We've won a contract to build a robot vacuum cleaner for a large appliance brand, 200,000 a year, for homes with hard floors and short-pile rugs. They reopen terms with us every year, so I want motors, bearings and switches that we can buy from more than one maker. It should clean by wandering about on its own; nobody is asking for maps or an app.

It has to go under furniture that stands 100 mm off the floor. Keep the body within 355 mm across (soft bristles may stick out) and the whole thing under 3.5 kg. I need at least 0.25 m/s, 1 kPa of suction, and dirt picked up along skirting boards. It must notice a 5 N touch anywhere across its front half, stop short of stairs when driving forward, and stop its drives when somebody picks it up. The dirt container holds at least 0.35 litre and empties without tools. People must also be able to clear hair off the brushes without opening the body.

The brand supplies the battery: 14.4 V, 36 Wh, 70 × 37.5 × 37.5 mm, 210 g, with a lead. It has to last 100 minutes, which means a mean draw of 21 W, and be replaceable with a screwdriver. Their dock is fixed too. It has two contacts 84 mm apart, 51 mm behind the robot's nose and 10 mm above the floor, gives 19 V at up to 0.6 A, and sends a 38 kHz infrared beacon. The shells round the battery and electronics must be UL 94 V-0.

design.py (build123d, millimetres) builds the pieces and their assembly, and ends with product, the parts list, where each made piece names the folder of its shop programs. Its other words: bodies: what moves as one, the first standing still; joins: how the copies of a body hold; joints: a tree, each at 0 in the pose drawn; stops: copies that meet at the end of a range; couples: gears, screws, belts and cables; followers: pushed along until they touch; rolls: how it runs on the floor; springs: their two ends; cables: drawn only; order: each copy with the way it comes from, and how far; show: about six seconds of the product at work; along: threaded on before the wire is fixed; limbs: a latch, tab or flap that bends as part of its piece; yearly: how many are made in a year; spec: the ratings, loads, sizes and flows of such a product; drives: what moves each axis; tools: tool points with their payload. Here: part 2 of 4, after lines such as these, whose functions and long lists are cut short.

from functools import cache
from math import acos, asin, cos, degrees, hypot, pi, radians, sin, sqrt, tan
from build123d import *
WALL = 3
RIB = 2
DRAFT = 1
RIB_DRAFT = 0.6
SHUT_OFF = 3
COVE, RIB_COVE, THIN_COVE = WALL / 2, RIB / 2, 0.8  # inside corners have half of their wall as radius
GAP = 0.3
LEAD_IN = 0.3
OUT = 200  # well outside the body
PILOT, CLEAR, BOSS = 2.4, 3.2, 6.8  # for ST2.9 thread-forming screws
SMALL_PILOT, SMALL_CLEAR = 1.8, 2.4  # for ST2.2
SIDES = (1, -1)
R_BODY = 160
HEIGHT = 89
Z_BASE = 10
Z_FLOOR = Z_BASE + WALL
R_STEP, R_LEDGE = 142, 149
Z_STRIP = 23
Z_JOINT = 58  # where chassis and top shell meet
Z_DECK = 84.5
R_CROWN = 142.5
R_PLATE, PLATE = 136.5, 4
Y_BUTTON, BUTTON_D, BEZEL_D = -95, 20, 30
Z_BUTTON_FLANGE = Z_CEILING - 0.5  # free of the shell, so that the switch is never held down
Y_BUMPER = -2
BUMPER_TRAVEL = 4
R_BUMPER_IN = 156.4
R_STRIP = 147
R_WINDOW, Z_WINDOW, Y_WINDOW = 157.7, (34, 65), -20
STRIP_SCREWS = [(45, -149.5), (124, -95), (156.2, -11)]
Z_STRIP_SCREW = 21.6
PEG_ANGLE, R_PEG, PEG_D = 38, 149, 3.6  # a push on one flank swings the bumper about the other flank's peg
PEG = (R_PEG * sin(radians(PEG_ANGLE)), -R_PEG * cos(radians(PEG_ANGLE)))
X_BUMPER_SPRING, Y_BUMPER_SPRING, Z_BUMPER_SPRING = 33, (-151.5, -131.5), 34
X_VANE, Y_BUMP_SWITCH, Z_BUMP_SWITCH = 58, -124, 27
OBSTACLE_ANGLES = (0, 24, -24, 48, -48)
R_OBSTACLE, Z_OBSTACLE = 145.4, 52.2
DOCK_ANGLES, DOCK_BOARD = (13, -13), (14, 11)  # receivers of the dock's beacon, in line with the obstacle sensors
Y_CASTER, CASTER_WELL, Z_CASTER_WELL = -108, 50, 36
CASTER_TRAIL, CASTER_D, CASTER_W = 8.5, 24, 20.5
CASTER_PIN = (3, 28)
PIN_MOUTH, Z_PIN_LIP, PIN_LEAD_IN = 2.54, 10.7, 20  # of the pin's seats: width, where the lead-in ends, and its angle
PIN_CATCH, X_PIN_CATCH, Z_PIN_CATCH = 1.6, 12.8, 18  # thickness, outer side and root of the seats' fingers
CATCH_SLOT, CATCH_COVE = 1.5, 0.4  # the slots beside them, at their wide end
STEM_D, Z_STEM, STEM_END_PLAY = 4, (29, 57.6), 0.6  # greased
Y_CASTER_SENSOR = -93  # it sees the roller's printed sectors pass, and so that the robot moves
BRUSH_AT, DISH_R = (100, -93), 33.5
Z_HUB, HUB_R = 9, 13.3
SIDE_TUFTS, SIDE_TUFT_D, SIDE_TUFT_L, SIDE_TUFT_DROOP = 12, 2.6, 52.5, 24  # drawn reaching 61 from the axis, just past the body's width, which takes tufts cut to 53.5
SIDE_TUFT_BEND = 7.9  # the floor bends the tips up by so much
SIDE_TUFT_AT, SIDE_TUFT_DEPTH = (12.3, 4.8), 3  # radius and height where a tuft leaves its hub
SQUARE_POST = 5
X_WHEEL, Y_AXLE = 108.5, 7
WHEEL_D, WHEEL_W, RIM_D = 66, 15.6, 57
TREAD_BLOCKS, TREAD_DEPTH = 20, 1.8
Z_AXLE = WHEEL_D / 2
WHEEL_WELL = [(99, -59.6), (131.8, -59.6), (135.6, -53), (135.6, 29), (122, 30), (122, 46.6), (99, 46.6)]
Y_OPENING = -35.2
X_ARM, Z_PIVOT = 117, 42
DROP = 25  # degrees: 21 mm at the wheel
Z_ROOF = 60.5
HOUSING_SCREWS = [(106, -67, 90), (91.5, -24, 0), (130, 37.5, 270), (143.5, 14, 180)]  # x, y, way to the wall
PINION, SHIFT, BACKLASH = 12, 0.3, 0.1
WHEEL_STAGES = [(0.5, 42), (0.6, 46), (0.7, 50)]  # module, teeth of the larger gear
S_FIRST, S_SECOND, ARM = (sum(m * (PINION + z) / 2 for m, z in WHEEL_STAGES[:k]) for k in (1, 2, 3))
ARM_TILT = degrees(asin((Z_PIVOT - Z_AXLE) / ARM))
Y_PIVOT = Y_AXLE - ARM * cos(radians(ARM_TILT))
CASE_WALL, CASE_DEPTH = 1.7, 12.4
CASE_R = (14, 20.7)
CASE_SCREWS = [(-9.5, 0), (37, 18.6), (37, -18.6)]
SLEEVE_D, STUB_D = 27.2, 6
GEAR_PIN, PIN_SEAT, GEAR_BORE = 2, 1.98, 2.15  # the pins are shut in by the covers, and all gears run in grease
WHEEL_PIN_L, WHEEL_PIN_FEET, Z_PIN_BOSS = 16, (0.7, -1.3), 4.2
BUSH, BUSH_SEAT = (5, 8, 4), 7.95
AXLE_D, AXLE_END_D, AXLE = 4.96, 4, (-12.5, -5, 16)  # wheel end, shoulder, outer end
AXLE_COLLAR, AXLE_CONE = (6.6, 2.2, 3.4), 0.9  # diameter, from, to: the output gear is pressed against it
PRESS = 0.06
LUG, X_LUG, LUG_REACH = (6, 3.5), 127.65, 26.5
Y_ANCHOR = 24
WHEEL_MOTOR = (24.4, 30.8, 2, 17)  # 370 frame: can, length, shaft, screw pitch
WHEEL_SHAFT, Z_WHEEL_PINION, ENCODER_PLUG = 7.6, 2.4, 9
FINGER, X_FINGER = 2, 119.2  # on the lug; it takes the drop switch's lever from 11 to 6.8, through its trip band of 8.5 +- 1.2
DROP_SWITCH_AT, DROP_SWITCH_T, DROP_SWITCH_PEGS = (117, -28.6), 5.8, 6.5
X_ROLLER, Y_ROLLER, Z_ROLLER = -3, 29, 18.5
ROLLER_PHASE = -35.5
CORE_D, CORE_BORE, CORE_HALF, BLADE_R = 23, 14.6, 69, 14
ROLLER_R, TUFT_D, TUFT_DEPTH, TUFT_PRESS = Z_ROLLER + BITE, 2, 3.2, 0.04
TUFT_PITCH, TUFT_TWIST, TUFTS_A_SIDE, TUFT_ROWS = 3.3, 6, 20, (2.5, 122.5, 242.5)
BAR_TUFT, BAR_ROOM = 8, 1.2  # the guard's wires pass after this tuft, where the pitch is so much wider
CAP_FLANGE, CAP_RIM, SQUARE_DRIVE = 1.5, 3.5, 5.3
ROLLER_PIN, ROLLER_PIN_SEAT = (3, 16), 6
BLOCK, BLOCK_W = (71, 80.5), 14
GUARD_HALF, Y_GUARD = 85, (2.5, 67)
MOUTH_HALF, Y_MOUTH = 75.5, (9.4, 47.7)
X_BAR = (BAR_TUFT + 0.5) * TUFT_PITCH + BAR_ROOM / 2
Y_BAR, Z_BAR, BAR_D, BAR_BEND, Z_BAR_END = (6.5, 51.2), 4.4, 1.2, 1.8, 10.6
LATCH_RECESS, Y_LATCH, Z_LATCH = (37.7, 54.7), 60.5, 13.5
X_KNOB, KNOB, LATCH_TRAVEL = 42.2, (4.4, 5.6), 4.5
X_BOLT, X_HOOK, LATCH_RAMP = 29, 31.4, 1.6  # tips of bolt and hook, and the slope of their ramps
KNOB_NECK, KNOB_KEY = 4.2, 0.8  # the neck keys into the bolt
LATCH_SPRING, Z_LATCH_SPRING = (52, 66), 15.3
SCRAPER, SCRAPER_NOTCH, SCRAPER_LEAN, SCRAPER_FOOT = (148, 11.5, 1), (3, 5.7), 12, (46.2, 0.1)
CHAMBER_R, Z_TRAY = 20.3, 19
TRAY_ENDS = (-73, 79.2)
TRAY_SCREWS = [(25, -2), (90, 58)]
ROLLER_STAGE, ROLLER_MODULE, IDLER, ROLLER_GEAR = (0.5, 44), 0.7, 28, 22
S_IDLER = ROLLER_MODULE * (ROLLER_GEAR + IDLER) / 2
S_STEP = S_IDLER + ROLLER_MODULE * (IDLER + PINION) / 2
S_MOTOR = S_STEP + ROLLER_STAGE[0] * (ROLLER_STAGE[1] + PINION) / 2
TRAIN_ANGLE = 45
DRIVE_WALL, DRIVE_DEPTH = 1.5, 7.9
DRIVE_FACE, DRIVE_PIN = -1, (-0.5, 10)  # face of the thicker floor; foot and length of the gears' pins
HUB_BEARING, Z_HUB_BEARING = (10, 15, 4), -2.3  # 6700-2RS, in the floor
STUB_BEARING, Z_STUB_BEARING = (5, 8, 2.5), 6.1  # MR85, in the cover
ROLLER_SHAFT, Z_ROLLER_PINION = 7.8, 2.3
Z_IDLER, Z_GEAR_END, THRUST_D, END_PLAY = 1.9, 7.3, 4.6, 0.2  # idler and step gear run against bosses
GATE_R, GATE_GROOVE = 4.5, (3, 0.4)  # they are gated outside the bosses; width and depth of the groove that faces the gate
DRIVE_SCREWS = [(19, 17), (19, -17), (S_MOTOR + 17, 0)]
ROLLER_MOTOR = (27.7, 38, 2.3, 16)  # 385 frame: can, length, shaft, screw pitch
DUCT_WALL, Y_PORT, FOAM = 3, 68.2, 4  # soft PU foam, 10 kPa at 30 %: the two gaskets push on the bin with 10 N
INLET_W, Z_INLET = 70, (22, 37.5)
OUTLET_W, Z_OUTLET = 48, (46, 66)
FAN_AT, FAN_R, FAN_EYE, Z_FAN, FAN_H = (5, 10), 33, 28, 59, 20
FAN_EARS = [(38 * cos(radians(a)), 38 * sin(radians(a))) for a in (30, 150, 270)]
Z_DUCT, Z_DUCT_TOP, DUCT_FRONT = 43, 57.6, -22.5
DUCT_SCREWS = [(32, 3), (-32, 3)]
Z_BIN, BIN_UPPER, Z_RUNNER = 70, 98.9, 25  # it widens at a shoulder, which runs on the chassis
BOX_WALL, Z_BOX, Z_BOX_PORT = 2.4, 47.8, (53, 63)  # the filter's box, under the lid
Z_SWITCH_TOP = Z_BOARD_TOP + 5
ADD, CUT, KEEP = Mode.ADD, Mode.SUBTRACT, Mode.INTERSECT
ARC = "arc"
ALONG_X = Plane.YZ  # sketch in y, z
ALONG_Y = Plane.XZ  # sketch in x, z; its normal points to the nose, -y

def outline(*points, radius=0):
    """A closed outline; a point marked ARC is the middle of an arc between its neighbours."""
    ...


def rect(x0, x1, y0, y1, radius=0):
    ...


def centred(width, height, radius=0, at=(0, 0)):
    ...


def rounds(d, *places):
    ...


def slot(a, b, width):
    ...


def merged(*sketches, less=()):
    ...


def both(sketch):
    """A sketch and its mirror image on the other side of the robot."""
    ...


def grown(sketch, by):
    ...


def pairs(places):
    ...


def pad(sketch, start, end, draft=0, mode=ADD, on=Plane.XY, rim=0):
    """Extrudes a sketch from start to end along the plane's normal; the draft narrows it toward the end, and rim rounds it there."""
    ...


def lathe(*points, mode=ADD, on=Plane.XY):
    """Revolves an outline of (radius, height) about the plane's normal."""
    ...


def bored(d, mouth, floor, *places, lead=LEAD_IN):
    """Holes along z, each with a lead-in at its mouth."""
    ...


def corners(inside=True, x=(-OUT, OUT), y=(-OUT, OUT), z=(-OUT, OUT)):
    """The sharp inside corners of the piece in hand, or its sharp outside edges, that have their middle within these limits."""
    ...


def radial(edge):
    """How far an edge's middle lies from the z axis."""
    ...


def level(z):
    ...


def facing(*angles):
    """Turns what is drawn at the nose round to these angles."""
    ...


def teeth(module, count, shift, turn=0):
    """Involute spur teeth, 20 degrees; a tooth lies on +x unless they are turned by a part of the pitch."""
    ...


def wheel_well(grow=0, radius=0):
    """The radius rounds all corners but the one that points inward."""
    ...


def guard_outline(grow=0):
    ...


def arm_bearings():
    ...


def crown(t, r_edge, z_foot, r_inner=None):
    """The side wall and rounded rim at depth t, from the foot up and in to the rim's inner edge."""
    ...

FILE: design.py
def make_start_button():
    """Smoked, so that the lamps and the remote's infrared pass; its hollow stem stands on the switch's plunger."""
    r, top, flange = BUTTON_D / 2, Z_DECK + PLATE - 0.2, Z_BUTTON_FLANGE
    stem = [(3, top - 1.8), (2.7, Z_SWITCH_TOP - 0.8), (1.8, Z_SWITCH_TOP - 0.8), (1.8, Z_SWITCH_TOP), (1.3, Z_SWITCH_TOP), (1.1, top - 1.8), (0, top - 1.8)]
    with BuildPart() as button:
        lathe((0, top), (1, top), (r / 2, top - 0.4, ARC), (r - 0.1, top - 1.6), (r, flange), (r + 1.8, flange), (r + 1.8, flange - 1.5), (r - 1.5, flange - 1.5),
              (r - 1.7, top - 2.8), *stem)
    return button.part


# Bumper

def window_band(grow):
    low, high = Z_WINDOW[0] - grow, Z_WINDOW[1] + grow
    with BuildPart() as band:
        lathe((R_WINDOW, low + 0.2), (R_BODY + 2, low - 0.2), (R_BODY + 2, high + 0.2), (R_WINDOW, high - 0.2))
        end = Y_WINDOW + grow
        pad(outline((-OUT, low - 2), (end - 9, low - 2), (end - 2.4, low + 1.6, ARC), (end, low + 7), (end, high - 7), (end - 2.4, high - 1.6, ARC), (end - 9, high + 2), (-OUT, high + 2)), -OUT, OUT, mode=KEEP, on=ALONG_X)
    return band.part


def make_bumper():
    spring_front, _ = Y_BUMPER_SPRING
    section = crown(0, R_CROWN, Z_STRIP) + crown(WALL, R_CROWN, Z_STRIP, R_BUMPER_IN)[::-1]
    with BuildPart() as fittings:
        for x, y in STRIP_SCREWS:
            pad(both(rect(x - 2.6, x + 2.6, Z_STRIP - 2, Z_STRIP + 8)), -y + 24, -y - 2.1, DRAFT, on=ALONG_Y)
        seats = pairs([(X_BUMPER_SPRING, Z_BUMPER_SPRING)])
        pad(rounds(7.4, *seats), R_BODY, -spring_front, DRAFT, on=ALONG_Y)
        pad(rounds(4.8, *seats), -spring_front, -spring_front - 5, SHUT_OFF, on=ALONG_Y)
        pad(both(centred(2.3, 7, at=(X_VANE, Z_BUMP_SWITCH + 8.3))), R_BODY, -Y_BUMP_SWITCH + 2, RIB_DRAFT, on=ALONG_Y)
        pad(rounds(2 * R_BUMPER_IN + 2), Z_STRIP, HEIGHT, mode=KEEP)
    with BuildPart() as bumper:
        lathe(*section)
        pad(rect(-OUT, OUT, -OUT, Y_BUMPER), 0, HEIGHT + 1, mode=KEEP)
        add(fittings.part)
        add(window_band(0), mode=CUT)
        # two apertures for each obstacle sensor; the bar between them masks the window's reflection
        apertures = merged(*(centred(11 * cos(radians(a)), 16, 2, (R_BUMPER_IN * sin(radians(a)), Z_OBSTACLE)) for middle in OBSTACLE_ANGLES for a in (middle - 2.7, middle + 2.7)))
        pad(apertures, 60, OUT, mode=CUT, on=ALONG_Y)
        pad(merged(*(centred(10, 14, 2, (R_BUMPER_IN * sin(radians(a)), Z_OBSTACLE)) for a in DOCK_ANGLES)), 60, OUT, mode=CUT, on=ALONG_Y)  # for the dock's beacon
        pad(rounds(SMALL_PILOT, *pairs(STRIP_SCREWS)), Z_STRIP, Z_STRIP + 6.5, RIB_DRAFT, CUT)
    return bumper.part


def make_bumper_window():
    with BuildPart() as window:
        add(window_band(-GAP))
        pad(rounds(2 * R_BODY - 0.8), 0, HEIGHT, mode=KEEP)
    return window.part


def make_bumper_strip():
    nose_notch = outline((-19.5, -144), (-13.9, -155.9), (13.9, -155.9), (19.5, -144), radius=1.5)
    flank_notch = outline((143, -32), (147.2, -35.5), (144.2, -47, ARC), (139.6, -58.5), (142, -63.5), (135.3, -77.8, ARC), (126.5, -91.7), (114, -91.7), (115, -60))
    notches = merged(nose_notch, both(flank_notch), rounds(37, *pairs([(BRUSH_AT[0], BRUSH_AT[1] - BUMPER_TRAVEL / 2)])))
    with BuildPart() as strip:
        lathe((R_STRIP, Z_STRIP), (R_STRIP + 0.2, 19.3), (R_STRIP + 0.8, 18.8), (R_BODY - 1, 20.2), (R_BODY - 0.1, 21), (R_BODY, Z_STRIP))
        pad(rect(-OUT, OUT, -OUT, Y_BUMPER), Z_STRIP + 1, 15, DRAFT, KEEP)
        pad(notches, 17, Z_STRIP + 1, DRAFT, CUT)
        with facing(22.5, -22.5):  # reliefs in the inner edge
            pad(rect(-4.5, 4.5, -R_STRIP - 1.1, -R_STEP), 17, Z_STRIP + 1, DRAFT, CUT)
        pad(rounds(4.7, *pairs(STRIP_SCREWS)), 17, Z_STRIP_SCREW, mode=CUT)
        pad(rounds(SMALL_CLEAR, *pairs(STRIP_SCREWS)), 17, Z_STRIP + 1, mode=CUT)
        pad(rounds(PEG_D, *pairs([PEG])), Z_STRIP, Z_STRIP + WALL)
    return strip.part


# Wheel module. The gearbox pieces lie with x from the motor to the axle and z outboard.

def case_outline(grow=0):
    small, large = CASE_R
    upper = [(0, small), (20, small), (29, 16.8), (ARM - 3.4, sqrt(large ** 2 - 3.4 ** 2))]
    return grown(outline(*upper, (ARM + large, 0, ARC), *[(x, -y) for x, y in reversed(upper)], (-small, 0, ARC)), grow)


def gear_pins():
    return [(S_FIRST, 0), (S_SECOND, 0)]


def motor_screws(motor, at=0):
    return [(at, way * motor[3] / 2) for way in SIDES]


def make_gear_case(side=1):
    """The swing arm: gear case, motor sleeve, and the lug of the suspension spring with the finger for the drop switch."""
    bush_bore, bush_d, bush_l = BUSH
    with BuildPart() as case:
        pad(case_outline(), CASE_DEPTH, 0, RIB_DRAFT)
        pad(case_outline(0.1 - CASE_WALL), CASE_DEPTH, CASE_WALL, RIB_DRAFT, CUT, rim=THIN_COVE)
        pad(rounds(5.2, *CASE_SCREWS[1:]), CASE_DEPTH, 0, RIB_DRAFT)
        pad(rounds(5.6, CASE_SCREWS[0]) + rect(-CASE_R[0] + 0.6, CASE_SCREWS[0][0], -2.4, 2.4), 1, CASE_DEPTH, RIB_DRAFT)
        first_pin, second_pin = gear_pins()
        pad(rounds(4.5, second_pin) + rounds(bush_d + 3.4, (ARM, 0)), 1, CASE_WALL + GAP)
        pad(rounds(5, first_pin), 1, Z_PIN_BOSS, DRAFT)
        pad(rounds(5, second_pin), 0, WHEEL_PIN_FEET[1] - 1, DRAFT)
        # motor sleeve, which is the inboard journal, with its thrust ribs
        pad(rounds(SLEEVE_D), 0, -21, RIB_DRAFT)
        pad(centred(1.8, SLEEVE_D + 4), 0, WHEEL_WELL[0][0] + GAP - X_ARM, RIB_DRAFT)
        pad(merged(*(centred(2.2, 3, at=(0, way * (CASE_R[0] + 0.7))) for way in SIDES)), CASE_DEPTH, 0, RIB_DRAFT)
        pad(rounds(WHEEL_MOTOR[0] + 0.55), -21, 0, RIB_DRAFT, CUT, rim=THIN_COVE)
        bored(WHEEL_MOTOR[0] + 0.4, -21, -20.6, lead=0.35)
        pad(rounds(bush_d + 3.6, (ARM, 0)), 0, -3.5, DRAFT)
        fillet(corners(x=(S_SECOND - 5, OUT), y=(-10, 10), z=level(0)), THIN_COVE)
        with Locations(Rot(0, 0, ARM_TILT)):
            pad(rect(-LUG[0] / 2, LUG[0] / 2, CASE_R[0] - 1, LUG_REACH + 3.5, 1), CASE_DEPTH, CASE_DEPTH - LUG[1], RIB_DRAFT)
            pad(rect(-LUG[0] / 2, FINGER - LUG[0] / 2, CASE_R[0] - 1, LUG_REACH), CASE_DEPTH - 1, X_FINGER - X_ARM, RIB_DRAFT)
            pad(rounds(2.2, (0.4, LUG_REACH)), 0, CASE_DEPTH, mode=CUT)
        pad(rounds(6.6) + rounds(CLEAR, *motor_screws(WHEEL_MOTOR)) + rounds(bush_bore + 0.8, (ARM, 0)), -4, 3, mode=CUT)
        bored(BUSH_SEAT, CASE_WALL + GAP, CASE_WALL + GAP - bush_l, (ARM, 0))
        bored(PIN_SEAT, Z_PIN_BOSS, WHEEL_PIN_FEET[0], first_pin)
        bored(PIN_SEAT, CASE_WALL + GAP, WHEEL_PIN_FEET[1], second_pin)
        pad(rounds(SMALL_PILOT, *CASE_SCREWS), CASE_DEPTH, 2, RIB_DRAFT, CUT)
        if side < 0:
            mirror(about=Plane.XZ, mode=Mode.REPLACE)
    return case.part


def make_left_gear_case():
    return make_gear_case(1)


def make_right_gear_case():
    return make_gear_case(-1)


def spigot(inside, ends, depth):
    """A cover's lip, which enters its case at both ends; the origin is on the joint."""
    with BuildPart() as lip:
        pad(merged(grown(inside, -0.1), less=[grown(inside, -1.4)]) & ends, 0, -depth, 8)
    add(lip.part)


def make_gear_cover():
    _, bush_d, bush_l = BUSH
    shoulder = WHEEL_WELL[2][0] - 0.1 - X_ARM - CASE_DEPTH
    with BuildPart() as cover:
        pad(case_outline() + rounds(5.2, *CASE_SCREWS[1:]), 0, CASE_WALL)
        spigot(case_outline(0.1 - CASE_WALL), rect(-5, 12, -OUT, OUT) + rect(ARM - 4, OUT, -OUT, OUT), 1.4)
        pad(rounds(bush_d + 3.6, (ARM, 0)), 1, bush_l + 1.2, DRAFT)
        lathe((0, 1), (4.4, 1), (4.3, shoulder), (STUB_D / 2, shoulder), (STUB_D / 2, shoulder + 2.6), (STUB_D / 2 - 0.4, shoulder + 3), (0, shoulder + 3))
        pad(rounds(3.4), 0, shoulder + 1.5, DRAFT, CUT)
        bored(BUSH_SEAT, 0, bush_l, (ARM, 0))
        for pin, foot in zip(gear_pins(), WHEEL_PIN_FEET):
            floor = foot + WHEEL_PIN_L + 0.2 - CASE_DEPTH
            pad(rounds(5, pin), 1, floor + 1, DRAFT)
            bored(GEAR_PIN + 0.1, 0, floor, pin, lead=0.5)
        pad(rounds(SMALL_CLEAR, *CASE_SCREWS), 0, CASE_WALL, mode=CUT)
    return cover.part


def make_pinion(module, shaft, depth):
    """It is pressed on until the shaft meets the floor of its bore."""
    with BuildPart() as pinion:
        pad(teeth(module, PINION, SHIFT), 0, depth + 0.8)
        bored(shaft - 0.05, 0, depth)
    return pinion.part


def make_wheel_pinion():
    return make_pinion(WHEEL_STAGES[0][0], WHEEL_MOTOR[2], WHEEL_SHAFT - Z_WHEEL_PINION)


def make_first_gear():
    """It is hollow underneath, over the boss of its pin."""
    with BuildPart() as gear:
        pad(teeth(*WHEEL_STAGES[0], -SHIFT, 0.5), 3, 6.5)
        pad(teeth(WHEEL_STAGES[1][0], PINION, SHIFT), 6.5, 11.9)
        bored(5.6, 3, Z_PIN_BOSS + 0.2)
        bored(GEAR_BORE, Z_PIN_BOSS + 0.2, CASE_DEPTH)
    return gear.part


def make_second_gear():
    with BuildPart() as gear:
        pad(teeth(WHEEL_STAGES[2][0], PINION, SHIFT), 2.2, 8.2)
        pad(teeth(*WHEEL_STAGES[1], -SHIFT, 0.5), 8.2, 11.5)
        pad(rounds(4.5), 11.5, 11.9)
        bored(GEAR_BORE, 2.2, CASE_DEPTH)
    return gear.part


def make_output_gear():
    with BuildPart() as gear:
        pad(teeth(*WHEEL_STAGES[2], -SHIFT, 0.5), 2.8, 7.4)
        pad(rounds(28), 7.4, 5.2, SHUT_OFF, CUT)
        pad(rounds(9.6), 2.8, 12, DRAFT)
        pad(rounds(AXLE_COLLAR[0] + 0.6), 2.8, AXLE_COLLAR[2], mode=CUT)
        bored(AXLE_D - PRESS, AXLE_COLLAR[2], CASE_DEPTH)
    return gear.part


def axle_profile():
    tip, shoulder, end = AXLE
    r, small = AXLE_D / 2, AXLE_END_D / 2
    collar, low, high = AXLE_COLLAR
    return [(0, tip), (small - 0.4, tip), (small, tip + 0.6), (small, shoulder), (r, shoulder + AXLE_CONE), (r, low), (collar / 2, low), (collar / 2, high), (r, high),
            (r, end - 0.5), (r - 0.4, end), (0, end)]


def make_axle():
    with BuildPart() as axle:
        lathe(*axle_profile())
    return axle.part


def make_wheel_hub():
    """A drum with its closed face inboard; z = 0 is the middle of the tread."""
    half, r = WHEEL_W / 2, RIM_D / 2
    boss_top = AXLE[1] + AXLE_CONE + X_ARM - X_WHEEL
    with BuildPart() as hub:
        lathe((0, -half), (r - 0.15, -half), (r, -1.5), (r + 0.8, -1), (r + 0.8, 1), (r, 1.5), (r - 0.15, half), (r - 2.6, half), (r - 2.9, WALL - half), (0, WALL - half))
        pad(rounds(9), 1 - half, boss_top, DRAFT)
        fillet(corners(z=level(WALL - half)), COVE)
        with PolarLocations(0, 6):
            pad(rect(3, r - 1, -0.75, 0.75), 1 - half, boss_top - 3, DRAFT)
        fillet([edge for edge in corners(z=(-half, boss_top - 4)) if radial(edge) < r - 1], THIN_COVE)
        bore = (AXLE_END_D - PRESS) / 2
        lathe((0, boss_top), (AXLE_D / 2, boss_top), (bore, boss_top - AXLE_CONE - 0.05), (bore, -half), (0, -half), mode=CUT)  # its lead-in seats on the axle's cone
        pad(rounds(5), -half, boss_top - 7.4, DRAFT, CUT)
    return hub.part


def make_tyre():
    """Two rows of blocks, staggered by half a pitch."""
    half, r = WHEEL_W / 2, RIM_D / 2
    groove, step = WHEEL_D / 2 - TREAD_DEPTH, 360 / TREAD_BLOCKS
    at = lambda radius, angle: (radius * cos(radians(angle)), radius * sin(radians(angle)))
    block = outline(at(groove - 1, -0.3 * step), at(WHEEL_D / 2, -0.25 * step), (*at(WHEEL_D / 2, 0), ARC), at(WHEEL_D / 2, 0.25 * step), at(groove - 1, 0.3 * step))
    with BuildPart() as tyre:
        lathe((r - 0.15, -half), (groove - 0.1, -half), (groove, 0), (groove - 0.1, half), (r - 0.15, half), (r, 1.5), (r + 0.8, 1), (r + 0.8, -1), (r, -1.5))
        for way in SIDES:
            with PolarLocations(0, TREAD_BLOCKS, start_angle=ARM_TILT + (way > 0) * step / 2):
                pad(block, 0, way * half, RIB_DRAFT)
    return tyre.part


@cache
def hood(t):
    """The left wheel housing as a solid, shrunk by t."""
    radius = RIB_COVE + RIB - t
    with BuildPart() as arch:
        pad(rounds(WHEEL_D + 7.4 - 2 * t, (Y_AXLE, Z_AXLE)), X_WHEEL - 15, X_WHEEL + 15, on=ALONG_X)
        pad(centred(WHEEL_W + 6.4 - 2 * t, 2 * WHEEL_D, at=(X_WHEEL, Y_AXLE)), Z_ROOF - 6, Z_BIN + 5, DRAFT, KEEP)
        fillet(corners(False, z=(Z_ROOF, OUT)), radius)
    with BuildPart() as solid:
        pad(wheel_well(2.1 - t, radius + 0.4), Z_PIVOT - t, Z_ROOF - t, DRAFT, rim=radius)
        add(arch.part)
    return solid.part

def make_wheel_housing(side=1):
    lug_front = Y_PIVOT - LUG[0] / 2 - 0.5
    lug_stop = Y_PIVOT + (Z_ROOF - Z_PIVOT) * tan(radians(DROP)) + LUG[0] / 2 / cos(radians(DROP))
    with BuildPart() as housing:
        add(hood(0))
        fillet(corners(x=(X_WHEEL + 5, OUT), y=level(Y_AXLE), z=level(Z_ROOF)), RIB_COVE)
        for x, y, way in HOUSING_SCREWS:
            with Locations(Location((x, y), way)):
                pad(outline((0, 5), (-5, 0, ARC), (0, -5), (7, -5), (7, 5)), Z_PIVOT, Z_PIVOT + 12, DRAFT)  # cupped ears
        fillet(corners(y=(Y_OPENING, Y_ANCHOR), z=level(Z_PIVOT + 6)), RIB_COVE)
        for x, y, way in HOUSING_SCREWS:
            with Locations(Location((x, y), way)):
                pad(slot((0, 0), (1.3, 0), 6.6), Z_PIVOT + 12, Z_PIVOT + WALL, DRAFT, CUT)
        add(hood(RIB), mode=CUT)
        pad(rounds(CLEAR, *[place[:2] for place in HOUSING_SCREWS]), Z_PIVOT, Z_ROOF, mode=CUT)
        arm_bearings()
        # the arm rests against this rib when the robot stands, and its lug meets the slot's end when it hangs
        pad(rect(X_WHEEL + WHEEL_W / 2 + 1.4, WHEEL_WELL[2][0] + 1, Y_AXLE - 1.2, Y_AXLE + 1.2), Z_ROOF - 1, Z_AXLE + CASE_R[1], DRAFT)
        pad(rect(X_LUG - LUG[1] / 2 - 0.5, X_LUG + LUG[1] / 2 + 0.5, lug_front, lug_stop), Z_ROOF - 3, Z_ROOF + 1, mode=CUT)
        pad(rect(X_FINGER - 0.6, X_LUG, lug_front, lug_stop - LUG[0] + FINGER + 0.3), Z_ROOF - 3, Z_ROOF + 1, mode=CUT)
        # anchor of the spring, and pegs of the drop switch
        pad(rect(X_LUG - 2, X_LUG + 2, Y_ANCHOR - 0.1, Y_ANCHOR + 6), Z_ROOF - 1, Z_PIVOT + LUG_REACH + 3.5, RIB_DRAFT)
        pad(rect(X_LUG - 0.9, X_LUG + 0.9, Y_ANCHOR - 30, Y_ANCHOR + 1), Z_ROOF - 1, Z_ROOF + 2.6, DRAFT)
        pad(centred(8, 1.5, at=(X_LUG, Y_ANCHOR + 2.3)), Z_PIVOT + LUG_REACH + 4, Z_PIVOT + LUG_REACH - 0.5, DRAFT, CUT)
        pad(rounds(1.8, *[(DROP_SWITCH_AT[0] + way * DROP_SWITCH_PEGS / 2, DROP_SWITCH_AT[1]) for way in SIDES]), Z_ROOF - 1, Z_ROOF + 5.5)
        if side < 0:
            mirror(about=Plane.YZ, mode=Mode.REPLACE)
    return housing.part


def make_left_wheel_housing():
    return make_wheel_housing(1)


def make_right_wheel_housing():
    return make_wheel_housing(-1)


# Caster; its pieces stand on the swivel axis

@cache
def fork_skin(t):
    with BuildPart() as skin:
        lathe((0, 9 + t), (18 - 0.6 * t, 9 + t), (21.2 - 0.9 * t, 15 + 0.3 * t, ARC), (22.7 - t, 23), (23 - t, 33 + t), (0, 33 + t))
        pad(outline((-26, 24.5 + 1.25 * t), (-5.5, 8.9 + 1.25 * t), (-5.5, 0), (26, 0), (26, 40), (-26, 40)), -26, 26, mode=KEEP, on=ALONG_X)
        half = CASTER_W / 2 + 1.1 + t
        pad(rect(-half, half, CASTER_TRAIL - CASTER_D / 2 - 1.2 - t, CASTER_WELL, 1 + t), 8, CASTER_D + 1 + t, DRAFT, CUT)
        if t:
            pad(centred(CASTER_PIN[1] + 0.6 + 2 * t, CASTER_PIN[0] + 2 * t, at=(0, CASTER_TRAIL)), 8, CASTER_D / 2 + 1.5 + t, DRAFT, CUT)
    return skin.part


def pin_catch_slots():
    """They free the front lip of each of the pin's seats as a springy finger."""
    face, inner, outer = CASTER_TRAIL - CASTER_PIN[0] / 2, CASTER_W / 2 - 1, CASTER_PIN[1] / 2 + 2 * GAP
    back = face - PIN_CATCH
    behind = merged(rect(0, CASTER_WELL, 0, CASTER_TRAIL + 2), less=[rect(0, X_PIN_CATCH, back, CASTER_WELL)])
    with BuildPart() as slots:
        pad(behind, 8, Z_PIN_CATCH, RIB_DRAFT, rim=CATCH_COVE)
        pad(rect(0, outer, face, CASTER_TRAIL + 1), CASTER_D / 2, Z_PIN_CATCH, RIB_DRAFT, rim=CATCH_COVE)
        pad(rect(inner, outer, back - CATCH_SLOT, face + CATCH_SLOT), 8, Z_PIN_CATCH, SHUT_OFF, KEEP, rim=CATCH_COVE)
        mirror(about=Plane.YZ)
    return slots.part


def make_caster_fork():
    pin_d, pin_l = CASTER_PIN
    lip, flare = PIN_MOUTH / 2, (Z_PIN_LIP - 8) * tan(radians(PIN_LEAD_IN))
    half_mouth = [(lip, CASTER_D / 2), (lip, Z_PIN_LIP), (lip + flare, 8)]
    mouth = outline(*[(CASTER_TRAIL + y, z) for y, z in half_mouth], *[(CASTER_TRAIL - y, z) for y, z in reversed(half_mouth)])
    with BuildPart() as fork:
        add(fork_skin(0))
        with Locations((-9.5, 0), (0, 0), (9.5, 0)):
            pad(outline((-18.6, 20), (-18.8, 18), (-6.8, 9), (-5, 9), (-5, 10)), -0.7, 0.7, on=ALONG_X)
        add(fork_skin(1.8), mode=CUT)
        pad(rounds(STEM_D + 5), CASTER_D + 2, Z_CASTER_WELL - 0.6, DRAFT)
        pad(rounds(STEM_D + 2.2), Z_CASTER_WELL - 0.6, Z_CASTER_WELL)  # a small land takes the weight, so that it turns lightly
        bored(STEM_D - PRESS, Z_CASTER_WELL, Z_STEM[0])
        pad(centred(18, 9, 1.5, (0, Y_CASTER_SENSOR - Y_CASTER - 1)), CASTER_D, CASTER_D + 4, mode=CUT)  # the sensor looks through here
        pad(both(rect(CASTER_W / 2, pin_l / 2 - 0.8, CASTER_TRAIL - 4.2, CASTER_TRAIL + 4.2)), 8, 9.7, mode=CUT)
        # the pin snaps past the narrow mouth of its seats, whose front lips give way
        pad(rounds(pin_d, (CASTER_TRAIL, CASTER_D / 2)) + mouth, -pin_l / 2 - GAP, pin_l / 2 + GAP, mode=CUT, on=ALONG_X)
        add(pin_catch_slots(), mode=CUT)
    return fork.part


def make_caster_roller():
    """A barrel, cored from both ends."""
    half, r, hub, bore = CASTER_W / 2, CASTER_D / 2, 3.4, CASTER_PIN[0] / 2 + 0.08
    upper = [(r - 2, half), (r - 3.8, half), (r - 4.1, 1.2), (hub + 0.2, 1.2), (hub, half + 0.6), (bore + 0.12, half + 0.6)]
    with BuildPart() as roller:
        lathe((r, 0, ARC), *upper, (bore, 0), *[(x, -z) for x, z in reversed(upper)])
    return roller.part


def stem_profile():
    foot, head = Z_STEM
    r = STEM_D / 2
    return [(0, foot), (r - 0.4, foot), (r, foot + 0.6), (r, head - 0.2), (r + 0.2, head), (3, head), (3.3, head + 0.3), (3.3, head + 1.3), (3, head + 1.6), (0, head + 1.6)]


def make_caster_stem():
    with BuildPart() as stem:
        lathe(*stem_profile())
    return stem.part


# Side brush

def side_tuft_places():
    """Where each tuft leaves the hub; its x axis points outward and down. None is drawn pointing straight at the wheel, which hangs close to the tips."""
    return [Rot(0, 0, 360 * (k + 0.5) / SIDE_TUFTS) * Pos(SIDE_TUFT_AT[0], 0, SIDE_TUFT_AT[1]) * Rot(0, SIDE_TUFT_DROOP, 0) for k in range(SIDE_TUFTS)]


def tuft_hole(d, depth):
    """A drilled hole along -x from the origin."""
    lathe((0, 1), (d / 2, 1), (d / 2, -depth), (0, -depth - 0.3 * d), mode=CUT, on=ALONG_X)


def make_brush_hub(drilled=True):
    with BuildPart() as hub:
        lathe((CLEAR / 2, 3.5), (3.6, 3.5), (4.1, 0.8), (6, 0.8), (6.4, 1.5), (7.6, 1.5), (8, 0), (10, 0), (10.9, 0.8), (HUB_R, 7.7), (HUB_R - 0.1, 12.5),
              (11.3, 12.5), (11, 9), (8.3, 7.6), (8.1, 3.6), (5.6, 3.6), (5.3, 12.5), (CLEAR / 2, 12.5))
        with PolarLocations(0, SIDE_TUFTS):
            pad(rect(10.4, HUB_R - 0.3, -1.5, 1.5), 7, 2.4, SHUT_OFF)
        pad(centred(SQUARE_POST + 0.3, SQUARE_POST + 0.3), 12.5, 5.5, RIB_DRAFT, CUT)
        if drilled:
            with Locations(*side_tuft_places()):
                tuft_hole(SIDE_TUFT_D, SIDE_TUFT_DEPTH)
    return hub.part


def make_side_tuft():
    tip, strands, spread = SIDE_TUFT_L - SIDE_TUFT_DEPTH, 5, 10.4
    width = spread / strands
    ends = []
    for k in range(strands):
        y = -spread / 2 + k * width
        ends += [(tip - 0.3 * abs(k - 2), y + 0.2), (tip - 0.3 * abs(k - 2), y + width - 0.2), (0.55 * tip, 0.45 * (y + width))]
    with BuildPart() as tuft:
        pad(outline((1, -1), (0.55 * tip, -2.4, ARC), *ends[:-1], (0.55 * tip, 2.4, ARC), (1, 1)), -1, SIDE_TUFT_BEND + 2)
        bent = [(0, 0), (6, 0), ((tip + 7) / 2, SIDE_TUFT_BEND / 4, ARC), (tip + 1, SIDE_TUFT_BEND + 0.15)]
        pad(outline(*[(x, z - 0.8, *arc) for x, z, *arc in bent], *[(x, z + 0.8, *arc) for x, z, *arc in reversed(bent)]), -spread, spread, mode=KEEP, on=ALONG_Y)
        pad(rounds(SIDE_TUFT_D + TUFT_PRESS), -SIDE_TUFT_DEPTH, 6, on=ALONG_X)
    return tuft.part


# Roller; it lies along x

def roller_tuft_places():
    """Where each tuft leaves the core; its x axis points outward. The two arms of each chevron alternate, tuft by tuft."""
    return [Pos(side * (k * TUFT_PITCH + BAR_ROOM * (k > BAR_TUFT)), 0, 0) * Rot(row + k * TUFT_TWIST, 0, 0) * Pos(0, 0, -CORE_D / 2) * Rot(0, 90, 0)
            for row in TUFT_ROWS for k in range(TUFTS_A_SIDE + 1) for side in (SIDES if k else (1,))]


def make_roller_core(drilled=True):
    sweep, reach = 22.5, 12.5
    with BuildPart() as blades:
        # two of the three blades lean toward the mould's pull
        for middle, pull in ((0, 0), (120, 90), (240, 270)):
            nose, tail = (-reach * sin(radians(middle + way * sweep - pull)) for way in (-1, 1))
            end = CORE_HALF - 0.5
            with Locations(Rot(pull + 180, 0, 0)):
                pad(outline((-end, tail - 1.1), (0, nose - 1.1), (end, tail - 1.1), (end, tail + 1.1), (0, nose + 1.1), (-end, tail + 1.1)), 1, BLADE_R + 1, DRAFT)
        notch = [(BLADE_R, X_BAR - 1.6), (BLADE_R - 1.4, X_BAR - 1.3), (BLADE_R - 1.4, X_BAR + 1.3), (BLADE_R, X_BAR + 1.6), (BLADE_R, CORE_HALF - 10), (BLADE_R - 1.8, CORE_HALF), (0, CORE_HALF)]
        lathe(*notch, *[(r, -x) for r, x in reversed(notch)], mode=KEEP, on=ALONG_X)
    with BuildPart() as core:
        pad(rounds(CORE_D), -CORE_HALF, CORE_HALF, on=ALONG_X)
        add(blades.part)
        for side in SIDES:
            pad(rounds(CORE_BORE), side * CORE_HALF, 0, RIB_DRAFT, CUT, ALONG_X)
            pad(cap_key(0.15), side * CORE_HALF, side * (CORE_HALF - 3), mode=CUT, on=ALONG_X)
        if drilled:
            with Locations(*roller_tuft_places()):
                tuft_hole(TUFT_D, TUFT_DEPTH)
    return core.part


def cap_key(grow):
    """The key by which an end cap turns with the core."""
    return rect(-1.5 - grow, 1.5 + grow, CORE_BORE / 2 - 1.5, CORE_BORE / 2 + 1.7 + grow)


def make_roller_tuft(reach=ROLLER_R, spread=4):
    with BuildPart() as tuft:
        with BuildSketch(ALONG_X.offset(1.5)):
            Circle((TUFT_D + TUFT_PRESS) / 2)
        with BuildSketch(ALONG_X.offset(reach - CORE_D / 2)):
            Ellipse(spread, 1.35)
        loft()
        pad(rounds(2 * reach, (-CORE_D / 2, 0)), -2, 2, mode=KEEP)  # trimmed on the turning roller
        pad(rounds(TUFT_D + TUFT_PRESS), -TUFT_DEPTH, 1.5, on=ALONG_X)
    return tuft.part


def make_splayed_tuft():
    return make_roller_tuft(Z_ROLLER, 4.6)


def end_cap():
    """Flange and plug, with a rim that keeps hair from the bearing; z = 0 is the core's end face."""
    r, plug = CORE_D / 2 + 0.7, CORE_BORE / 2
    lathe((0, CAP_FLANGE), (r - 1.8, CAP_FLANGE), (r - 1.7, CAP_RIM), (r - 0.1, CAP_RIM), (r, 0), (plug - 0.05, 0), (plug - 0.15, -6.5), (plug - 0.6, -7), (plug - 1.7, -7), (plug - 1.9, -0.3), (0, -0.3))
    pad(cap_key(0), 0, -2.8)


def make_drive_cap():
    with BuildPart() as cap:
        end_cap()
        pad(centred(SQUARE_DRIVE, SQUARE_DRIVE, 0.6), CAP_FLANGE, CAP_FLANGE + 4, DRAFT)
        chamfer(cap.faces().sort_by(Axis.Z)[-1].edges(), LEAD_IN)
        pad(rounds(2.4), -1, CAP_FLANGE + 2.5, mode=CUT)
    return cap.part


def make_idle_cap():
    with BuildPart() as cap:
        end_cap()
        pad(rounds(6.6), 0, -7, DRAFT)
        pad(rounds(6), CAP_FLANGE, CAP_FLANGE + 0.3)
        bored(ROLLER_PIN[0] - 0.03, CAP_FLANGE + 0.3, -ROLLER_PIN_SEAT)
    return cap.part


def roller_pin_profile():
    """It is knurled where it is pressed into the idle cap, and its head keeps the bearing block on the roller."""
    r, length = (ROLLER_PIN[0] + 0.02) / 2, ROLLER_PIN[1]
    return [(0, 0), (r - 0.3, 0), (r, 0.5), (r, length), (2.5, length), (2.5, length + 0.7), (2.2, length + 1), (0, length + 1)]


def make_roller_pin():
    with BuildPart() as pin:
        lathe(*roller_pin_profile())
    return pin.part


def block_outline(grow, foot):
    r = BLOCK_W / 2 + grow
    return outline((-r - 0.15, foot), (r + 0.15, foot), (r, 0), (0, r, ARC), (-r, 0))


def make_bearing_block():
    length = BLOCK[1] - BLOCK[0]
    with BuildPart() as block:
        pad(block_outline(0, -6.5), length, 0, RIB_DRAFT)
        pad(block_outline(-1.8, -4.7), length, RIB, DRAFT, CUT)
        pad(rounds(7.8), 1, length, DRAFT)
        head = CORE_HALF - ROLLER_PIN_SEAT + ROLLER_PIN[1] - GAP - BLOCK[0]
        pad(rounds(5.4), length, head, mode=CUT)
        bored(ROLLER_PIN[0] + 0.2, head, 0)
    return block.part


# Roller tray

def drive_place():
    """The roller's gearbox: x runs from the roller up to the motor, z outboard."""
    way = (0, -cos(radians(TRAIN_ANGLE)), sin(radians(TRAIN_ANGLE)))
    return Plane((X_ROLLER + TRAY_ENDS[0] + DRIVE_FACE, Y_ROLLER, Z_ROLLER), x_dir=way, z_dir=(-1, 0, 0)).location


def drive_screw_places():
    """y and z of the two screws that hold the gearbox to the tray."""
    return [((drive_place() * Pos(*place)).position.Y, (drive_place() * Pos(*place)).position.Z) for place in DRIVE_SCREWS[:2]]


def arch(r, foot):
    """Round over the roller's axis, with sides that have draft down to the foot."""
    draft = radians(DRAFT)
    half, z = r * cos(draft), Z_ROLLER + r * sin(draft)
    wide = half + (z - foot) * tan(draft)
    return outline((Y_ROLLER - wide, foot), (Y_ROLLER + wide, foot), (Y_ROLLER + half, z), (Y_ROLLER, Z_ROLLER + r, ARC), (Y_ROLLER - half, z))


def suction_bore():
    with BuildPart() as bore:
        pad(rect(-INLET_W / 2, INLET_W / 2, *Z_INLET, 2), -Y_PORT, -Y_ROLLER - 4, RIB_DRAFT, on=ALONG_Y)
    return bore.part


@cache
def roller_chamber(t):
    """The room of the roller and of its bearing block, grown by t."""
    left, right = TRAY_ENDS
    with BuildPart() as chamber:
        pad(arch(CHAMBER_R + t, Z_BASE), left - 1, right + 1, on=ALONG_X)
        pad(rect(left + 1.4 - 0.5 * t, right - RIB + t + 0.2, -OUT, OUT), Z_BASE, Z_JOINT, RIB_DRAFT, KEEP)
        fillet(corners(False, z=(Z_BASE + 1, OUT)), RIB_COVE + t)
        pad(Pos(Y_ROLLER, Z_ROLLER) * block_outline(0.2 + t, Z_BASE - Z_ROLLER), right - 5, GUARD_HALF + 5, on=ALONG_X)
        pad(rect(-OUT, GUARD_HALF + 0.15 + t, -OUT, OUT), Z_BASE, Z_JOINT, RIB_DRAFT, KEEP)
        fillet(corners(False, x=(GUARD_HALF - 1, OUT), z=(Z_BASE + 1, OUT)), THIN_COVE + t)
    return chamber.part


def make_roller_tray():
    left, right = TRAY_ENDS
    rear, top = Y_GUARD[1] - 0.2, Z_TRAY + RIB
    (_, front_screw), (ear_x, ear_y) = TRAY_SCREWS
    hook = outline((25.8, Z_TRAY + 1), (26, Z_LATCH - RIB), (X_HOOK - 1, Z_LATCH - RIB), (X_HOOK, Z_LATCH - RIB + LATCH_RAMP), (X_HOOK, Z_LATCH), (28, Z_LATCH), (28, Z_TRAY + 1))
    with BuildPart() as tray:
        plate = merged(rect(left, GUARD_HALF + RIB, front_screw - 4, rear), rect(-ear_x - 4, ear_x + 4, ear_y - 5, ear_y + 5, 3))
        pad(plate, Z_TRAY, top)
        pad(rect(left - 1, right, Y_ROLLER - CHAMBER_R - RIB - 0.1, Y_ROLLER + CHAMBER_R + RIB + 0.1), Z_TRAY + 1, Z_FLOOR + 0.2, DRAFT)
        pad(centred(12, BLOCK_W + 4.8, at=(GUARD_HALF - 6.5, Y_ROLLER)), Z_TRAY + 1, Z_FLOOR + 0.2, DRAFT)
        with BuildPart():
            pad(arch(CHAMBER_R + RIB, Z_BASE), left - 1, right + 1, on=ALONG_X)
            pad(rect(left - 5, right, -OUT, OUT), Z_TRAY, Z_JOINT, RIB_DRAFT, KEEP)
            fillet(corners(False, x=(right - 1, OUT), z=(top + 1, OUT)), RIB_COVE + RIB)
        with BuildPart():
            pad(Pos(Y_ROLLER, Z_ROLLER) * block_outline(0.2 + RIB, 1.5 - 2), right - 5, GUARD_HALF + 5, on=ALONG_X)
            pad(rect(0, GUARD_HALF + RIB - 0.2, -OUT, OUT), Z_TRAY + 1, Z_JOINT, DRAFT, KEEP)
        # suction duct, with the bosses and rests of the blower's duct
        pad(rect(-INLET_W / 2 - DUCT_WALL, INLET_W / 2 + DUCT_WALL, Y_ROLLER + 3, Y_PORT + 3), Z_TRAY, Z_INLET[1] + DUCT_WALL, RIB_DRAFT)
        fillet(corners(x=(left + 1, GUARD_HALF), y=(-OUT, rear - 0.1), z=(top - 0.1, OUT)), RIB_COVE)
        fillet(corners(x=(left + 1, right + 0.1), z=level(Z_TRAY)), RIB_COVE)
        duct_screws = [(FAN_AT[0] - X_ROLLER + x, FAN_AT[1] + y) for x, y in DUCT_SCREWS]
        pad(rounds(BOSS, *duct_screws), top, Z_DUCT, RIB_DRAFT)
        pad(merged(*(centred(RIB, 12, at=(FAN_AT[0] - X_ROLLER + side * 20, 58)) for side in SIDES)), Z_INLET[1] + 1, Z_DUCT)
        for y, z in drive_screw_places():
            for end in (z + 3.2, z - 3.2):
                pad(rect(left - 1, left + 11, y - 3.3, y + 3.3), Z_TRAY, end, RIB_DRAFT)
        pad(rounds(BOSS, *pairs(TRAY_SCREWS)), Z_TRAY + 1, Z_TRAY + WALL)
        pad(both(hook), -(Y_ROLLER + CHAMBER_R + 1), -(rear - 1.6), on=ALONG_Y)
        fillet(corners(x=(-X_HOOK, X_HOOK), y=(Y_ROLLER + CHAMBER_R + 4, rear - 2), z=(Z_LATCH - 0.1, Z_TRAY + 0.1)), THIN_COVE)
        pad(rect(left - 10, left, -OUT, ear_y - 5) + rect(-OUT, OUT, Y_PORT, OUT), 0, Z_JOINT, mode=CUT)
        add([roller_chamber(0), suction_bore()], mode=CUT)
        pad(arch(CORE_D / 2 + 1.3, Z_BASE), left - 1, left + 3, mode=CUT, on=ALONG_X)
        pad(rounds(PILOT, *drive_screw_places()), left, left + 9.6, RIB_DRAFT, CUT, ALONG_X)
        pad(rounds(PILOT, *duct_screws), Z_DUCT, Z_DUCT - 8.5, RIB_DRAFT, CUT)
        pad(rounds(CLEAR, *pairs(TRAY_SCREWS)), Z_TRAY, Z_TRAY + WALL, mode=CUT)
    return tray.part


def drive_outline(grow=0):
    small, large = 10.5 + grow, 15.5 + grow
    lean = asin((large - small) / S_MOTOR)
    upper = [(-small * sin(lean), small * cos(lean)), (S_MOTOR - large * sin(lean), large * cos(lean))]
    return outline(*upper, (S_MOTOR + large, 0, ARC), *[(x, -y) for x, y in reversed(upper)], (-small, 0, ARC))


def drive_lugs():
    (x, y), _, (end, _) = DRIVE_SCREWS
    return merged(slot((x, -y), (x, y), 6.4), slot((end - 4, 0), (end, 0), 5.4))


def drive_pins():
    return [(S_IDLER, 0), (S_STEP, 0)]


def gate_groove(pin, face, way):
    """The vestige of a gear's gate runs free in it."""
    half, floor = GATE_GROOVE[0] / 2, face + way * GATE_GROOVE[1]
    with Locations(pin):
        lathe((GATE_R - half, face), (GATE_R - half + 0.3, floor), (GATE_R + half - 0.3, floor), (GATE_R + half, face), mode=CUT)


def make_drive_case():
    _, seat, width = HUB_BEARING
    idler_pin, step_pin = drive_pins()
    with BuildPart() as case:
        pad(drive_outline() + drive_lugs(), DRIVE_DEPTH, DRIVE_FACE, RIB_DRAFT)
        pad(drive_outline(-DRIVE_WALL), DRIVE_DEPTH, DRIVE_WALL, RIB_DRAFT, CUT, rim=THIN_COVE)
        pad(rounds(seat + 3.6), DRIVE_FACE, Z_HUB_BEARING - 0.8, DRAFT)
        pad(rounds(seat - 1.6) + rounds(10.2, (S_MOTOR, 0)) + rounds(2.7, *motor_screws(ROLLER_MOTOR, S_MOTOR)), Z_HUB_BEARING - 1, DRIVE_WALL, mode=CUT)
        bore = (seat - 0.05) / 2
        lathe((0, DRIVE_WALL), (bore + 0.6, DRIVE_WALL), (bore, DRIVE_WALL - 0.9), (bore, Z_HUB_BEARING), (0, Z_HUB_BEARING), mode=CUT)
        pad(rounds(THRUST_D, idler_pin), DRIVE_WALL, Z_IDLER - END_PLAY)
        gate_groove(idler_pin, DRIVE_WALL, -1)
        bored(PIN_SEAT, Z_IDLER - END_PLAY, DRIVE_PIN[0], idler_pin, lead=0.2)
        bored(PIN_SEAT, DRIVE_WALL, DRIVE_PIN[0], step_pin, lead=0.2)
        pad(rounds(CLEAR + 0.1, *DRIVE_SCREWS[:2]), DRIVE_FACE, DRIVE_DEPTH, RIB_DRAFT, CUT)
        pad(rounds(SMALL_PILOT, DRIVE_SCREWS[2]), DRIVE_DEPTH, 1.2, RIB_DRAFT, CUT)
    return case.part


def make_drive_cover():
    _, seat, width = STUB_BEARING
    mouth, thrust = Z_STUB_BEARING - DRIVE_DEPTH, Z_GEAR_END + END_PLAY - DRIVE_DEPTH
    with BuildPart() as cover:
        pad(drive_outline() + drive_lugs(), 0, DRIVE_WALL)
        spigot(drive_outline(-DRIVE_WALL), rect(-OUT, 12, -OUT, OUT) + rect(S_MOTOR - 2, OUT, -OUT, OUT), 1.2)
        for end in (mouth, DRIVE_WALL + 1):
            pad(rounds(seat + 3), 0, end, DRAFT)
        for end in (thrust, 2.9):
            pad(rounds(THRUST_D, *drive_pins()), 1, end, DRAFT)
        gate_groove(drive_pins()[1], 0, 1)
        pad(rounds(GATE_GROOVE[0] + 1, (S_MOTOR, 0)), 0, GATE_GROOVE[1], SHUT_OFF, CUT)  # room for the pinion's gate
        bored(seat - 0.05, mouth, mouth + width)
        pad(rounds(seat - 1.6), mouth, mouth + width + 0.6, mode=CUT)  # room for the gate on the roller gear's stub
        bored(GEAR_PIN + 0.1, thrust, 1.9, *drive_pins(), lead=0.4)
        pad(rounds(CLEAR, *DRIVE_SCREWS[:2]) + rounds(SMALL_CLEAR, DRIVE_SCREWS[2]), 0, DRIVE_WALL, mode=CUT)
    return cover.part


def make_roller_pinion():
    return make_pinion(ROLLER_STAGE[0], ROLLER_MOTOR[2], DRIVE_FACE + ROLLER_SHAFT - Z_ROLLER_PINION)


def make_step_gear():
    with BuildPart() as gear:
        pad(teeth(ROLLER_MODULE, PINION, SHIFT), 1.7, 5.1)
        pad(teeth(*ROLLER_STAGE, -SHIFT, 0.5), 5.1, Z_GEAR_END)
        bored(GEAR_BORE, 1.7, DRIVE_DEPTH)
    return gear.part


def make_idler_gear():
    with BuildPart() as gear:
        pad(teeth(ROLLER_MODULE, IDLER, -SHIFT, 0.5), Z_IDLER, 4.8)
        pad(rounds(4.8), 4.8, Z_GEAR_END, DRAFT)
        bored(GEAR_BORE, Z_IDLER, DRIVE_DEPTH)
    return gear.part


def make_roller_gear():
    """It runs in two ball bearings; its square socket takes the roller's drive cap."""
    hub, stub = (HUB_BEARING[0] + 0.02) / 2, (STUB_BEARING[0] + 0.02) / 2
    mouth, shoulder, end = Z_HUB_BEARING - 1, Z_HUB_BEARING + HUB_BEARING[2], Z_STUB_BEARING + STUB_BEARING[2] - 0.2
    with BuildPart() as gear:
        lathe((0, mouth), (hub - LEAD_IN, mouth), (hub, mouth + LEAD_IN), (hub, shoulder), (hub + 0.7, shoulder), (hub + 0.7, 5), (stub + 0.5, 5), (stub + 0.5, Z_STUB_BEARING),
              (stub, Z_STUB_BEARING), (stub, end - LEAD_IN), (stub - LEAD_IN, end), (0, end))
        pad(teeth(ROLLER_MODULE, ROLLER_GEAR, SHIFT), 1.9, 5)
        with Locations(Rot(0, 0, -ROLLER_PHASE - TRAIN_ANGLE)):
            pad(centred(SQUARE_DRIVE + 0.3, SQUARE_DRIVE + 0.3, 0.5), mouth, 2.9, DRAFT, CUT)
            pad(centred(SQUARE_DRIVE + 0.9, SQUARE_DRIVE + 0.9, 0.8), mouth, mouth + 0.4, 40, CUT)
        pad(rounds(2), 4.6, end, mode=CUT)
    return gear.part


# Guard

def skid(lift, top):
    """The guard's underside from the side, raised by lift."""
    front, rear = Y_GUARD
    return outline((front + 4.5, Z_BASE + 0.3 + lift), (23, 5.5 + lift), (45, 5.5 + lift), (rear + 1, 7.5 + lift), (rear + 1, top), (front + 4.5, top))


def latch_recesses(grow):
    return both(rect(LATCH_RECESS[0] - grow, LATCH_RECESS[1] + grow, 53 - grow, Y_GUARD[1] + 3))


def guard_grooves():
    """The seam of the guard's rear part, and the pockets at the scraper's ends."""
    rear = Y_MOUTH[1]
    with BuildPart() as grooves:
        pad(rect(-OUT, OUT, rear + 1.3, rear + 2.3), 5, 6.9)
        pad(both(rect(MOUTH_HALF - 1, MOUTH_HALF + 2.6, 38, rear + 1.5)), 5, 8.4, SHUT_OFF)
    return grooves.part


def make_guard():
    front, rear = Y_MOUTH
    top, skin = Z_FLOOR - 0.2, 2.2
    with BuildPart() as hollow:
        pad(skid(skin, top + 1), -GUARD_HALF, GUARD_HALF, on=ALONG_X)
        pad(guard_outline(-1.3), top + 1, 0, DRAFT, KEEP)
        fillet(corners(False, y=(Y_GUARD[0] + 10, OUT), z=(0, top - 1)), THIN_COVE)
        pad(rect(-MOUTH_HALF, MOUTH_HALF, 0, rear + 2.8), 0, top + 2, DRAFT, CUT)
        fillet(corners(False, x=(-1, 1), y=(rear, rear + 5), z=(0, Z_BASE)), THIN_COVE)
    with BuildPart() as guard:
        pad(rect(-GUARD_HALF, GUARD_HALF, *Y_GUARD), Z_BASE, top)
        for side in SIDES:
            pad(skid(0, top), side * MOUTH_HALF, side * GUARD_HALF, on=ALONG_X)
        with BuildPart():
            pad(skid(0.6, top), -MOUTH_HALF, MOUTH_HALF, on=ALONG_X)
            pad(rect(-OUT, OUT, 40, OUT), 0, top, mode=KEEP)
        pad(guard_outline(), top + 0.1, 0, DRAFT, KEEP)
        add(hollow.part, mode=CUT)
        # the mouth; its rear face leans, and carries the scraper
        foot_y, foot_z = SCRAPER_FOOT
        pad(outline((front, foot_z), (foot_y, foot_z), (foot_y + 14 * tan(radians(SCRAPER_LEAN)), foot_z + 14), (front, foot_z + 14)), -MOUTH_HALF, MOUTH_HALF, mode=CUT, on=ALONG_X)
        add(guard_grooves(), mode=CUT)
        # finger recesses, with the latches' slots and spring seats above them
        with BuildPart():
            pad(latch_recesses(1.6), 8.1, Z_LATCH, DRAFT)
            pad(guard_outline(-0.5), Z_LATCH + 1, 0, mode=KEEP)
        fillet(corners(x=(-LATCH_SPRING[1], LATCH_SPRING[1]), y=(Y_LATCH - 4, Y_LATCH), z=(8.5, Z_BASE)), THIN_COVE)
        pad(both(rect(LATCH_SPRING[1] - 5, LATCH_SPRING[1] + 1.8, Y_LATCH - 3.6, Y_LATCH + 3.6)), 8.6, Z_LATCH_SPRING + 2.2, DRAFT)
        pad(both(rect(LATCH_SPRING[1] - 6, LATCH_SPRING[1], Y_LATCH - 2.1, Y_LATCH + 2.1)), Z_LATCH_SPRING + 3, Z_LATCH - 0.1, DRAFT, CUT)
        pad(both(rect(LATCH_SPRING[1] - 6, LATCH_SPRING[1] - 1.5, Y_LATCH - 1.9, Y_LATCH + 1.9)), Z_LATCH, 9.6, DRAFT, CUT)
        pad(both(rect(X_HOOK + 0.6, LATCH_RECESS[0], Y_LATCH - 0.8, Y_LATCH + 0.8)), 8.1, Z_LATCH, DRAFT)  # under the bolt's nose
        pad(latch_recesses(0), 5, Z_LATCH - 1.7, DRAFT, CUT)
        pad(both(rect(X_KNOB - KNOB[0] / 2, X_KNOB + KNOB[0] / 2 + LATCH_TRAVEL, Y_LATCH - 2.3, Y_LATCH + 2.3)), 5, Z_LATCH + 1, mode=CUT)
        # seats of the two wires
        pad(both(centred(3.6, 4.4, at=(X_BAR, Y_BAR[0]))), Z_BASE + 1, 6.6, SHUT_OFF)
        pad(rounds(4, *pairs([(X_BAR, Y_BAR[1])])), 7.5, Z_BAR_END + 0.6, DRAFT)
        pad(rounds(BAR_D + 0.1, *pairs([(X_BAR, y) for y in Y_BAR])), 5, top + 1, mode=CUT)
        # tabs that hook over the chassis, and the rest and stop of the bearing block
        tab = outline((Y_GUARD[0] - 0.1, top - 1), (5, top - 1), (4.7, Z_FLOOR + 1.6), (0.2, Z_FLOOR + 1.6), (0.2, Z_FLOOR + 0.1), (Y_GUARD[0] - 0.1, Z_FLOOR + 0.1))
        for side in SIDES:
            pad(tab, side * 45, side * 55, on=ALONG_X)
        pad(rect(MOUTH_HALF + 1, BLOCK[1] + 1, Y_ROLLER - 1, Y_ROLLER + 1), 7, Z_ROLLER - 6.6, DRAFT)
        pad(rect(BLOCK[1] + 0.1, GUARD_HALF - 1, Y_ROLLER - 1.2, Y_ROLLER + 1.2), 7, Z_ROLLER - 2, DRAFT)
    return guard.part


def make_guard_wire():
    front, rear = Y_BAR
    with BuildPart() as wire:
        with BuildLine():
            FilletPolyline((0, front, Z_BAR_END), (0, front, Z_BAR), (0, rear, Z_BAR), (0, rear, Z_BAR_END), radius=BAR_BEND)
        with BuildSketch(Plane((0, front, Z_BAR_END))):
            Circle(BAR_D / 2)
        sweep()
    return wire.part


def make_scraper():
    length, height, thickness = SCRAPER
    with BuildPart() as scraper:
        pad(merged(rect(-length / 2, length / 2, 0, height), less=[both(centred(SCRAPER_NOTCH[0], 2 * SCRAPER_NOTCH[1], at=(X_BAR, 0)))]), 0, thickness)
    return scraper.part


def make_latch_bolt():
    """It slides on the guard; the origin is under its knob's screw. The ramps of its nose and of the hook are together wider than the hook overlaps it, so that the guard snaps shut."""
    nose, tail, height, top = X_BOLT - X_KNOB, LATCH_SPRING[0] - X_KNOB, 2.6, 3.6
    ramp = [(nose + 4.6, height), (nose + 3.6, top), (nose + 2, top), (nose, top - 2 * LATCH_RAMP)]
    with BuildPart() as bolt:
        pad(outline((nose, 0), (tail, 0), (tail, top), (tail - 2, top), (tail - 2.2, height), *ramp), -3.6, 3.6, on=ALONG_Y)
        pad(rect(tail, tail + 3, -1.1, 1.1), 0.9, 2.5)
        pad(centred(KNOB[0] + 0.2, KNOB_NECK + 0.2, 0.4), 0, KNOB_KEY, mode=CUT)
        pad(rounds(SMALL_CLEAR), 0, height, mode=CUT)
    return bolt.part

def make_latch_knob():
    width, depth = KNOB
    with BuildPart() as knob:
        pad(centred(width, depth + 0.6, 0.6), -2, -6.4, DRAFT)
        pad(merged(*(centred(0.7, depth - 0.6, at=(x, 0)) for x in (-1.5, 0, 1.5))), -6.4, -6.7)  # grip ribs
        pad(centred(width, KNOB_NECK, 0.4), -2, KNOB_KEY)
        pad(rounds(SMALL_PILOT), KNOB_KEY, -4.8, mode=CUT)
    return knob.part


# Blower duct and seals

def duct_bore():
    """Low under the blower, and rising to the bin's outlet."""
    low, high = Z_OUTLET
    with BuildPart() as bore:
        side = [(DUCT_FRONT + DUCT_WALL, low + 0.8), (OUT, low - 2), (OUT, high + 2.4), (FAN_R + 12, high - 0.2), (FAN_R + 5, Z_DUCT_TOP - 2.2), (DUCT_FRONT + DUCT_WALL, Z_DUCT_TOP - 2.9)]
        pad(outline(*side, radius=RIB), -OUT, OUT, on=ALONG_X)
        pad(centred(OUTLET_W + 1.8, 200, at=(0, Z_DUCT)), -(Y_PORT - FAN_AT[1]) - 80, FAN_EYE, RIB_DRAFT, KEEP, ALONG_Y)
        fillet(corners(False, y=(-OUT, Y_PORT + 20)), COVE)
    return bore.part


def make_blower_duct():
    """The origin is on the blower's axis."""
    rear, half = Y_PORT - FAN_AT[1], OUTLET_W / 2 + DUCT_WALL
    (ear_x, ear_y), _, (_, nose) = FAN_EARS
    with BuildPart() as duct:
        side = [(DUCT_FRONT, Z_DUCT), (rear, Z_DUCT), (rear, Z_OUTLET[1] + DUCT_WALL), (FAN_R + 10.5, Z_OUTLET[1] + 2.4), (FAN_R + 3, Z_DUCT_TOP), (DUCT_FRONT + 0.3, Z_DUCT_TOP)]
        pad(outline(*side), -half - 0.1, half + 0.1, on=ALONG_X)
        fillet(corners(), COVE)
        fillet(corners(False, x=level(0), y=(-OUT, rear - 1), z=(Z_DUCT + 1, OUT)), RIB + DUCT_WALL)
        fillet(corners(False, y=(-OUT, rear - 1), z=(Z_DUCT + 1, OUT)), COVE + DUCT_WALL)
        pad(rect(-half, half, -OUT, OUT), Z_DUCT, HEIGHT, RIB_DRAFT, KEEP)
        flange = [(5, nose - 5), (half + 3, DUCT_FRONT - 1), (ear_x + 5, -2), (ear_x + 5, ear_y + 5)]
        pad(outline(*flange, *[(-x, y) for x, y in reversed(flange)], radius=3), Z_DUCT, Z_DUCT + WALL)
        fillet(corners(z=level(Z_DUCT + WALL)), COVE)
        pad(rounds(BOSS, *FAN_EARS), Z_DUCT + 1, Z_FAN, RIB_DRAFT)
        fillet(corners(z=level(Z_DUCT + WALL)), THIN_COVE)
        add(duct_bore(), mode=CUT)
        pad(rounds(FAN_EYE), Z_DUCT_TOP - 4, Z_FAN, mode=CUT)
        pad(rounds(PILOT, *FAN_EARS), Z_FAN, Z_DUCT + 3, RIB_DRAFT, CUT)
        pad(rounds(CLEAR, *DUCT_SCREWS), Z_DUCT, Z_FAN, mode=CUT)
    return duct.part


def make_port_gasket(width, heights):
    height = heights[1] - heights[0]
    with BuildPart() as gasket:
        pad(merged(centred(width + 2 * DUCT_WALL, height + 2 * DUCT_WALL, 1), less=[centred(width, height, 1)]), 0, FOAM)
    return gasket.part


def make_inlet_gasket():
    return make_port_gasket(INLET_W, Z_INLET)


def make_outlet_gasket():
    return make_port_gasket(OUTLET_W, Z_OUTLET)


def make_box_gasket():
    return make_port_gasket(OUTLET_W, Z_BOX_PORT)


def make_blower_gasket():
    with BuildPart() as gasket:
        pad(rounds(FAN_EYE + 7) - rounds(FAN_EYE), 0, 2)
    return gasket.part
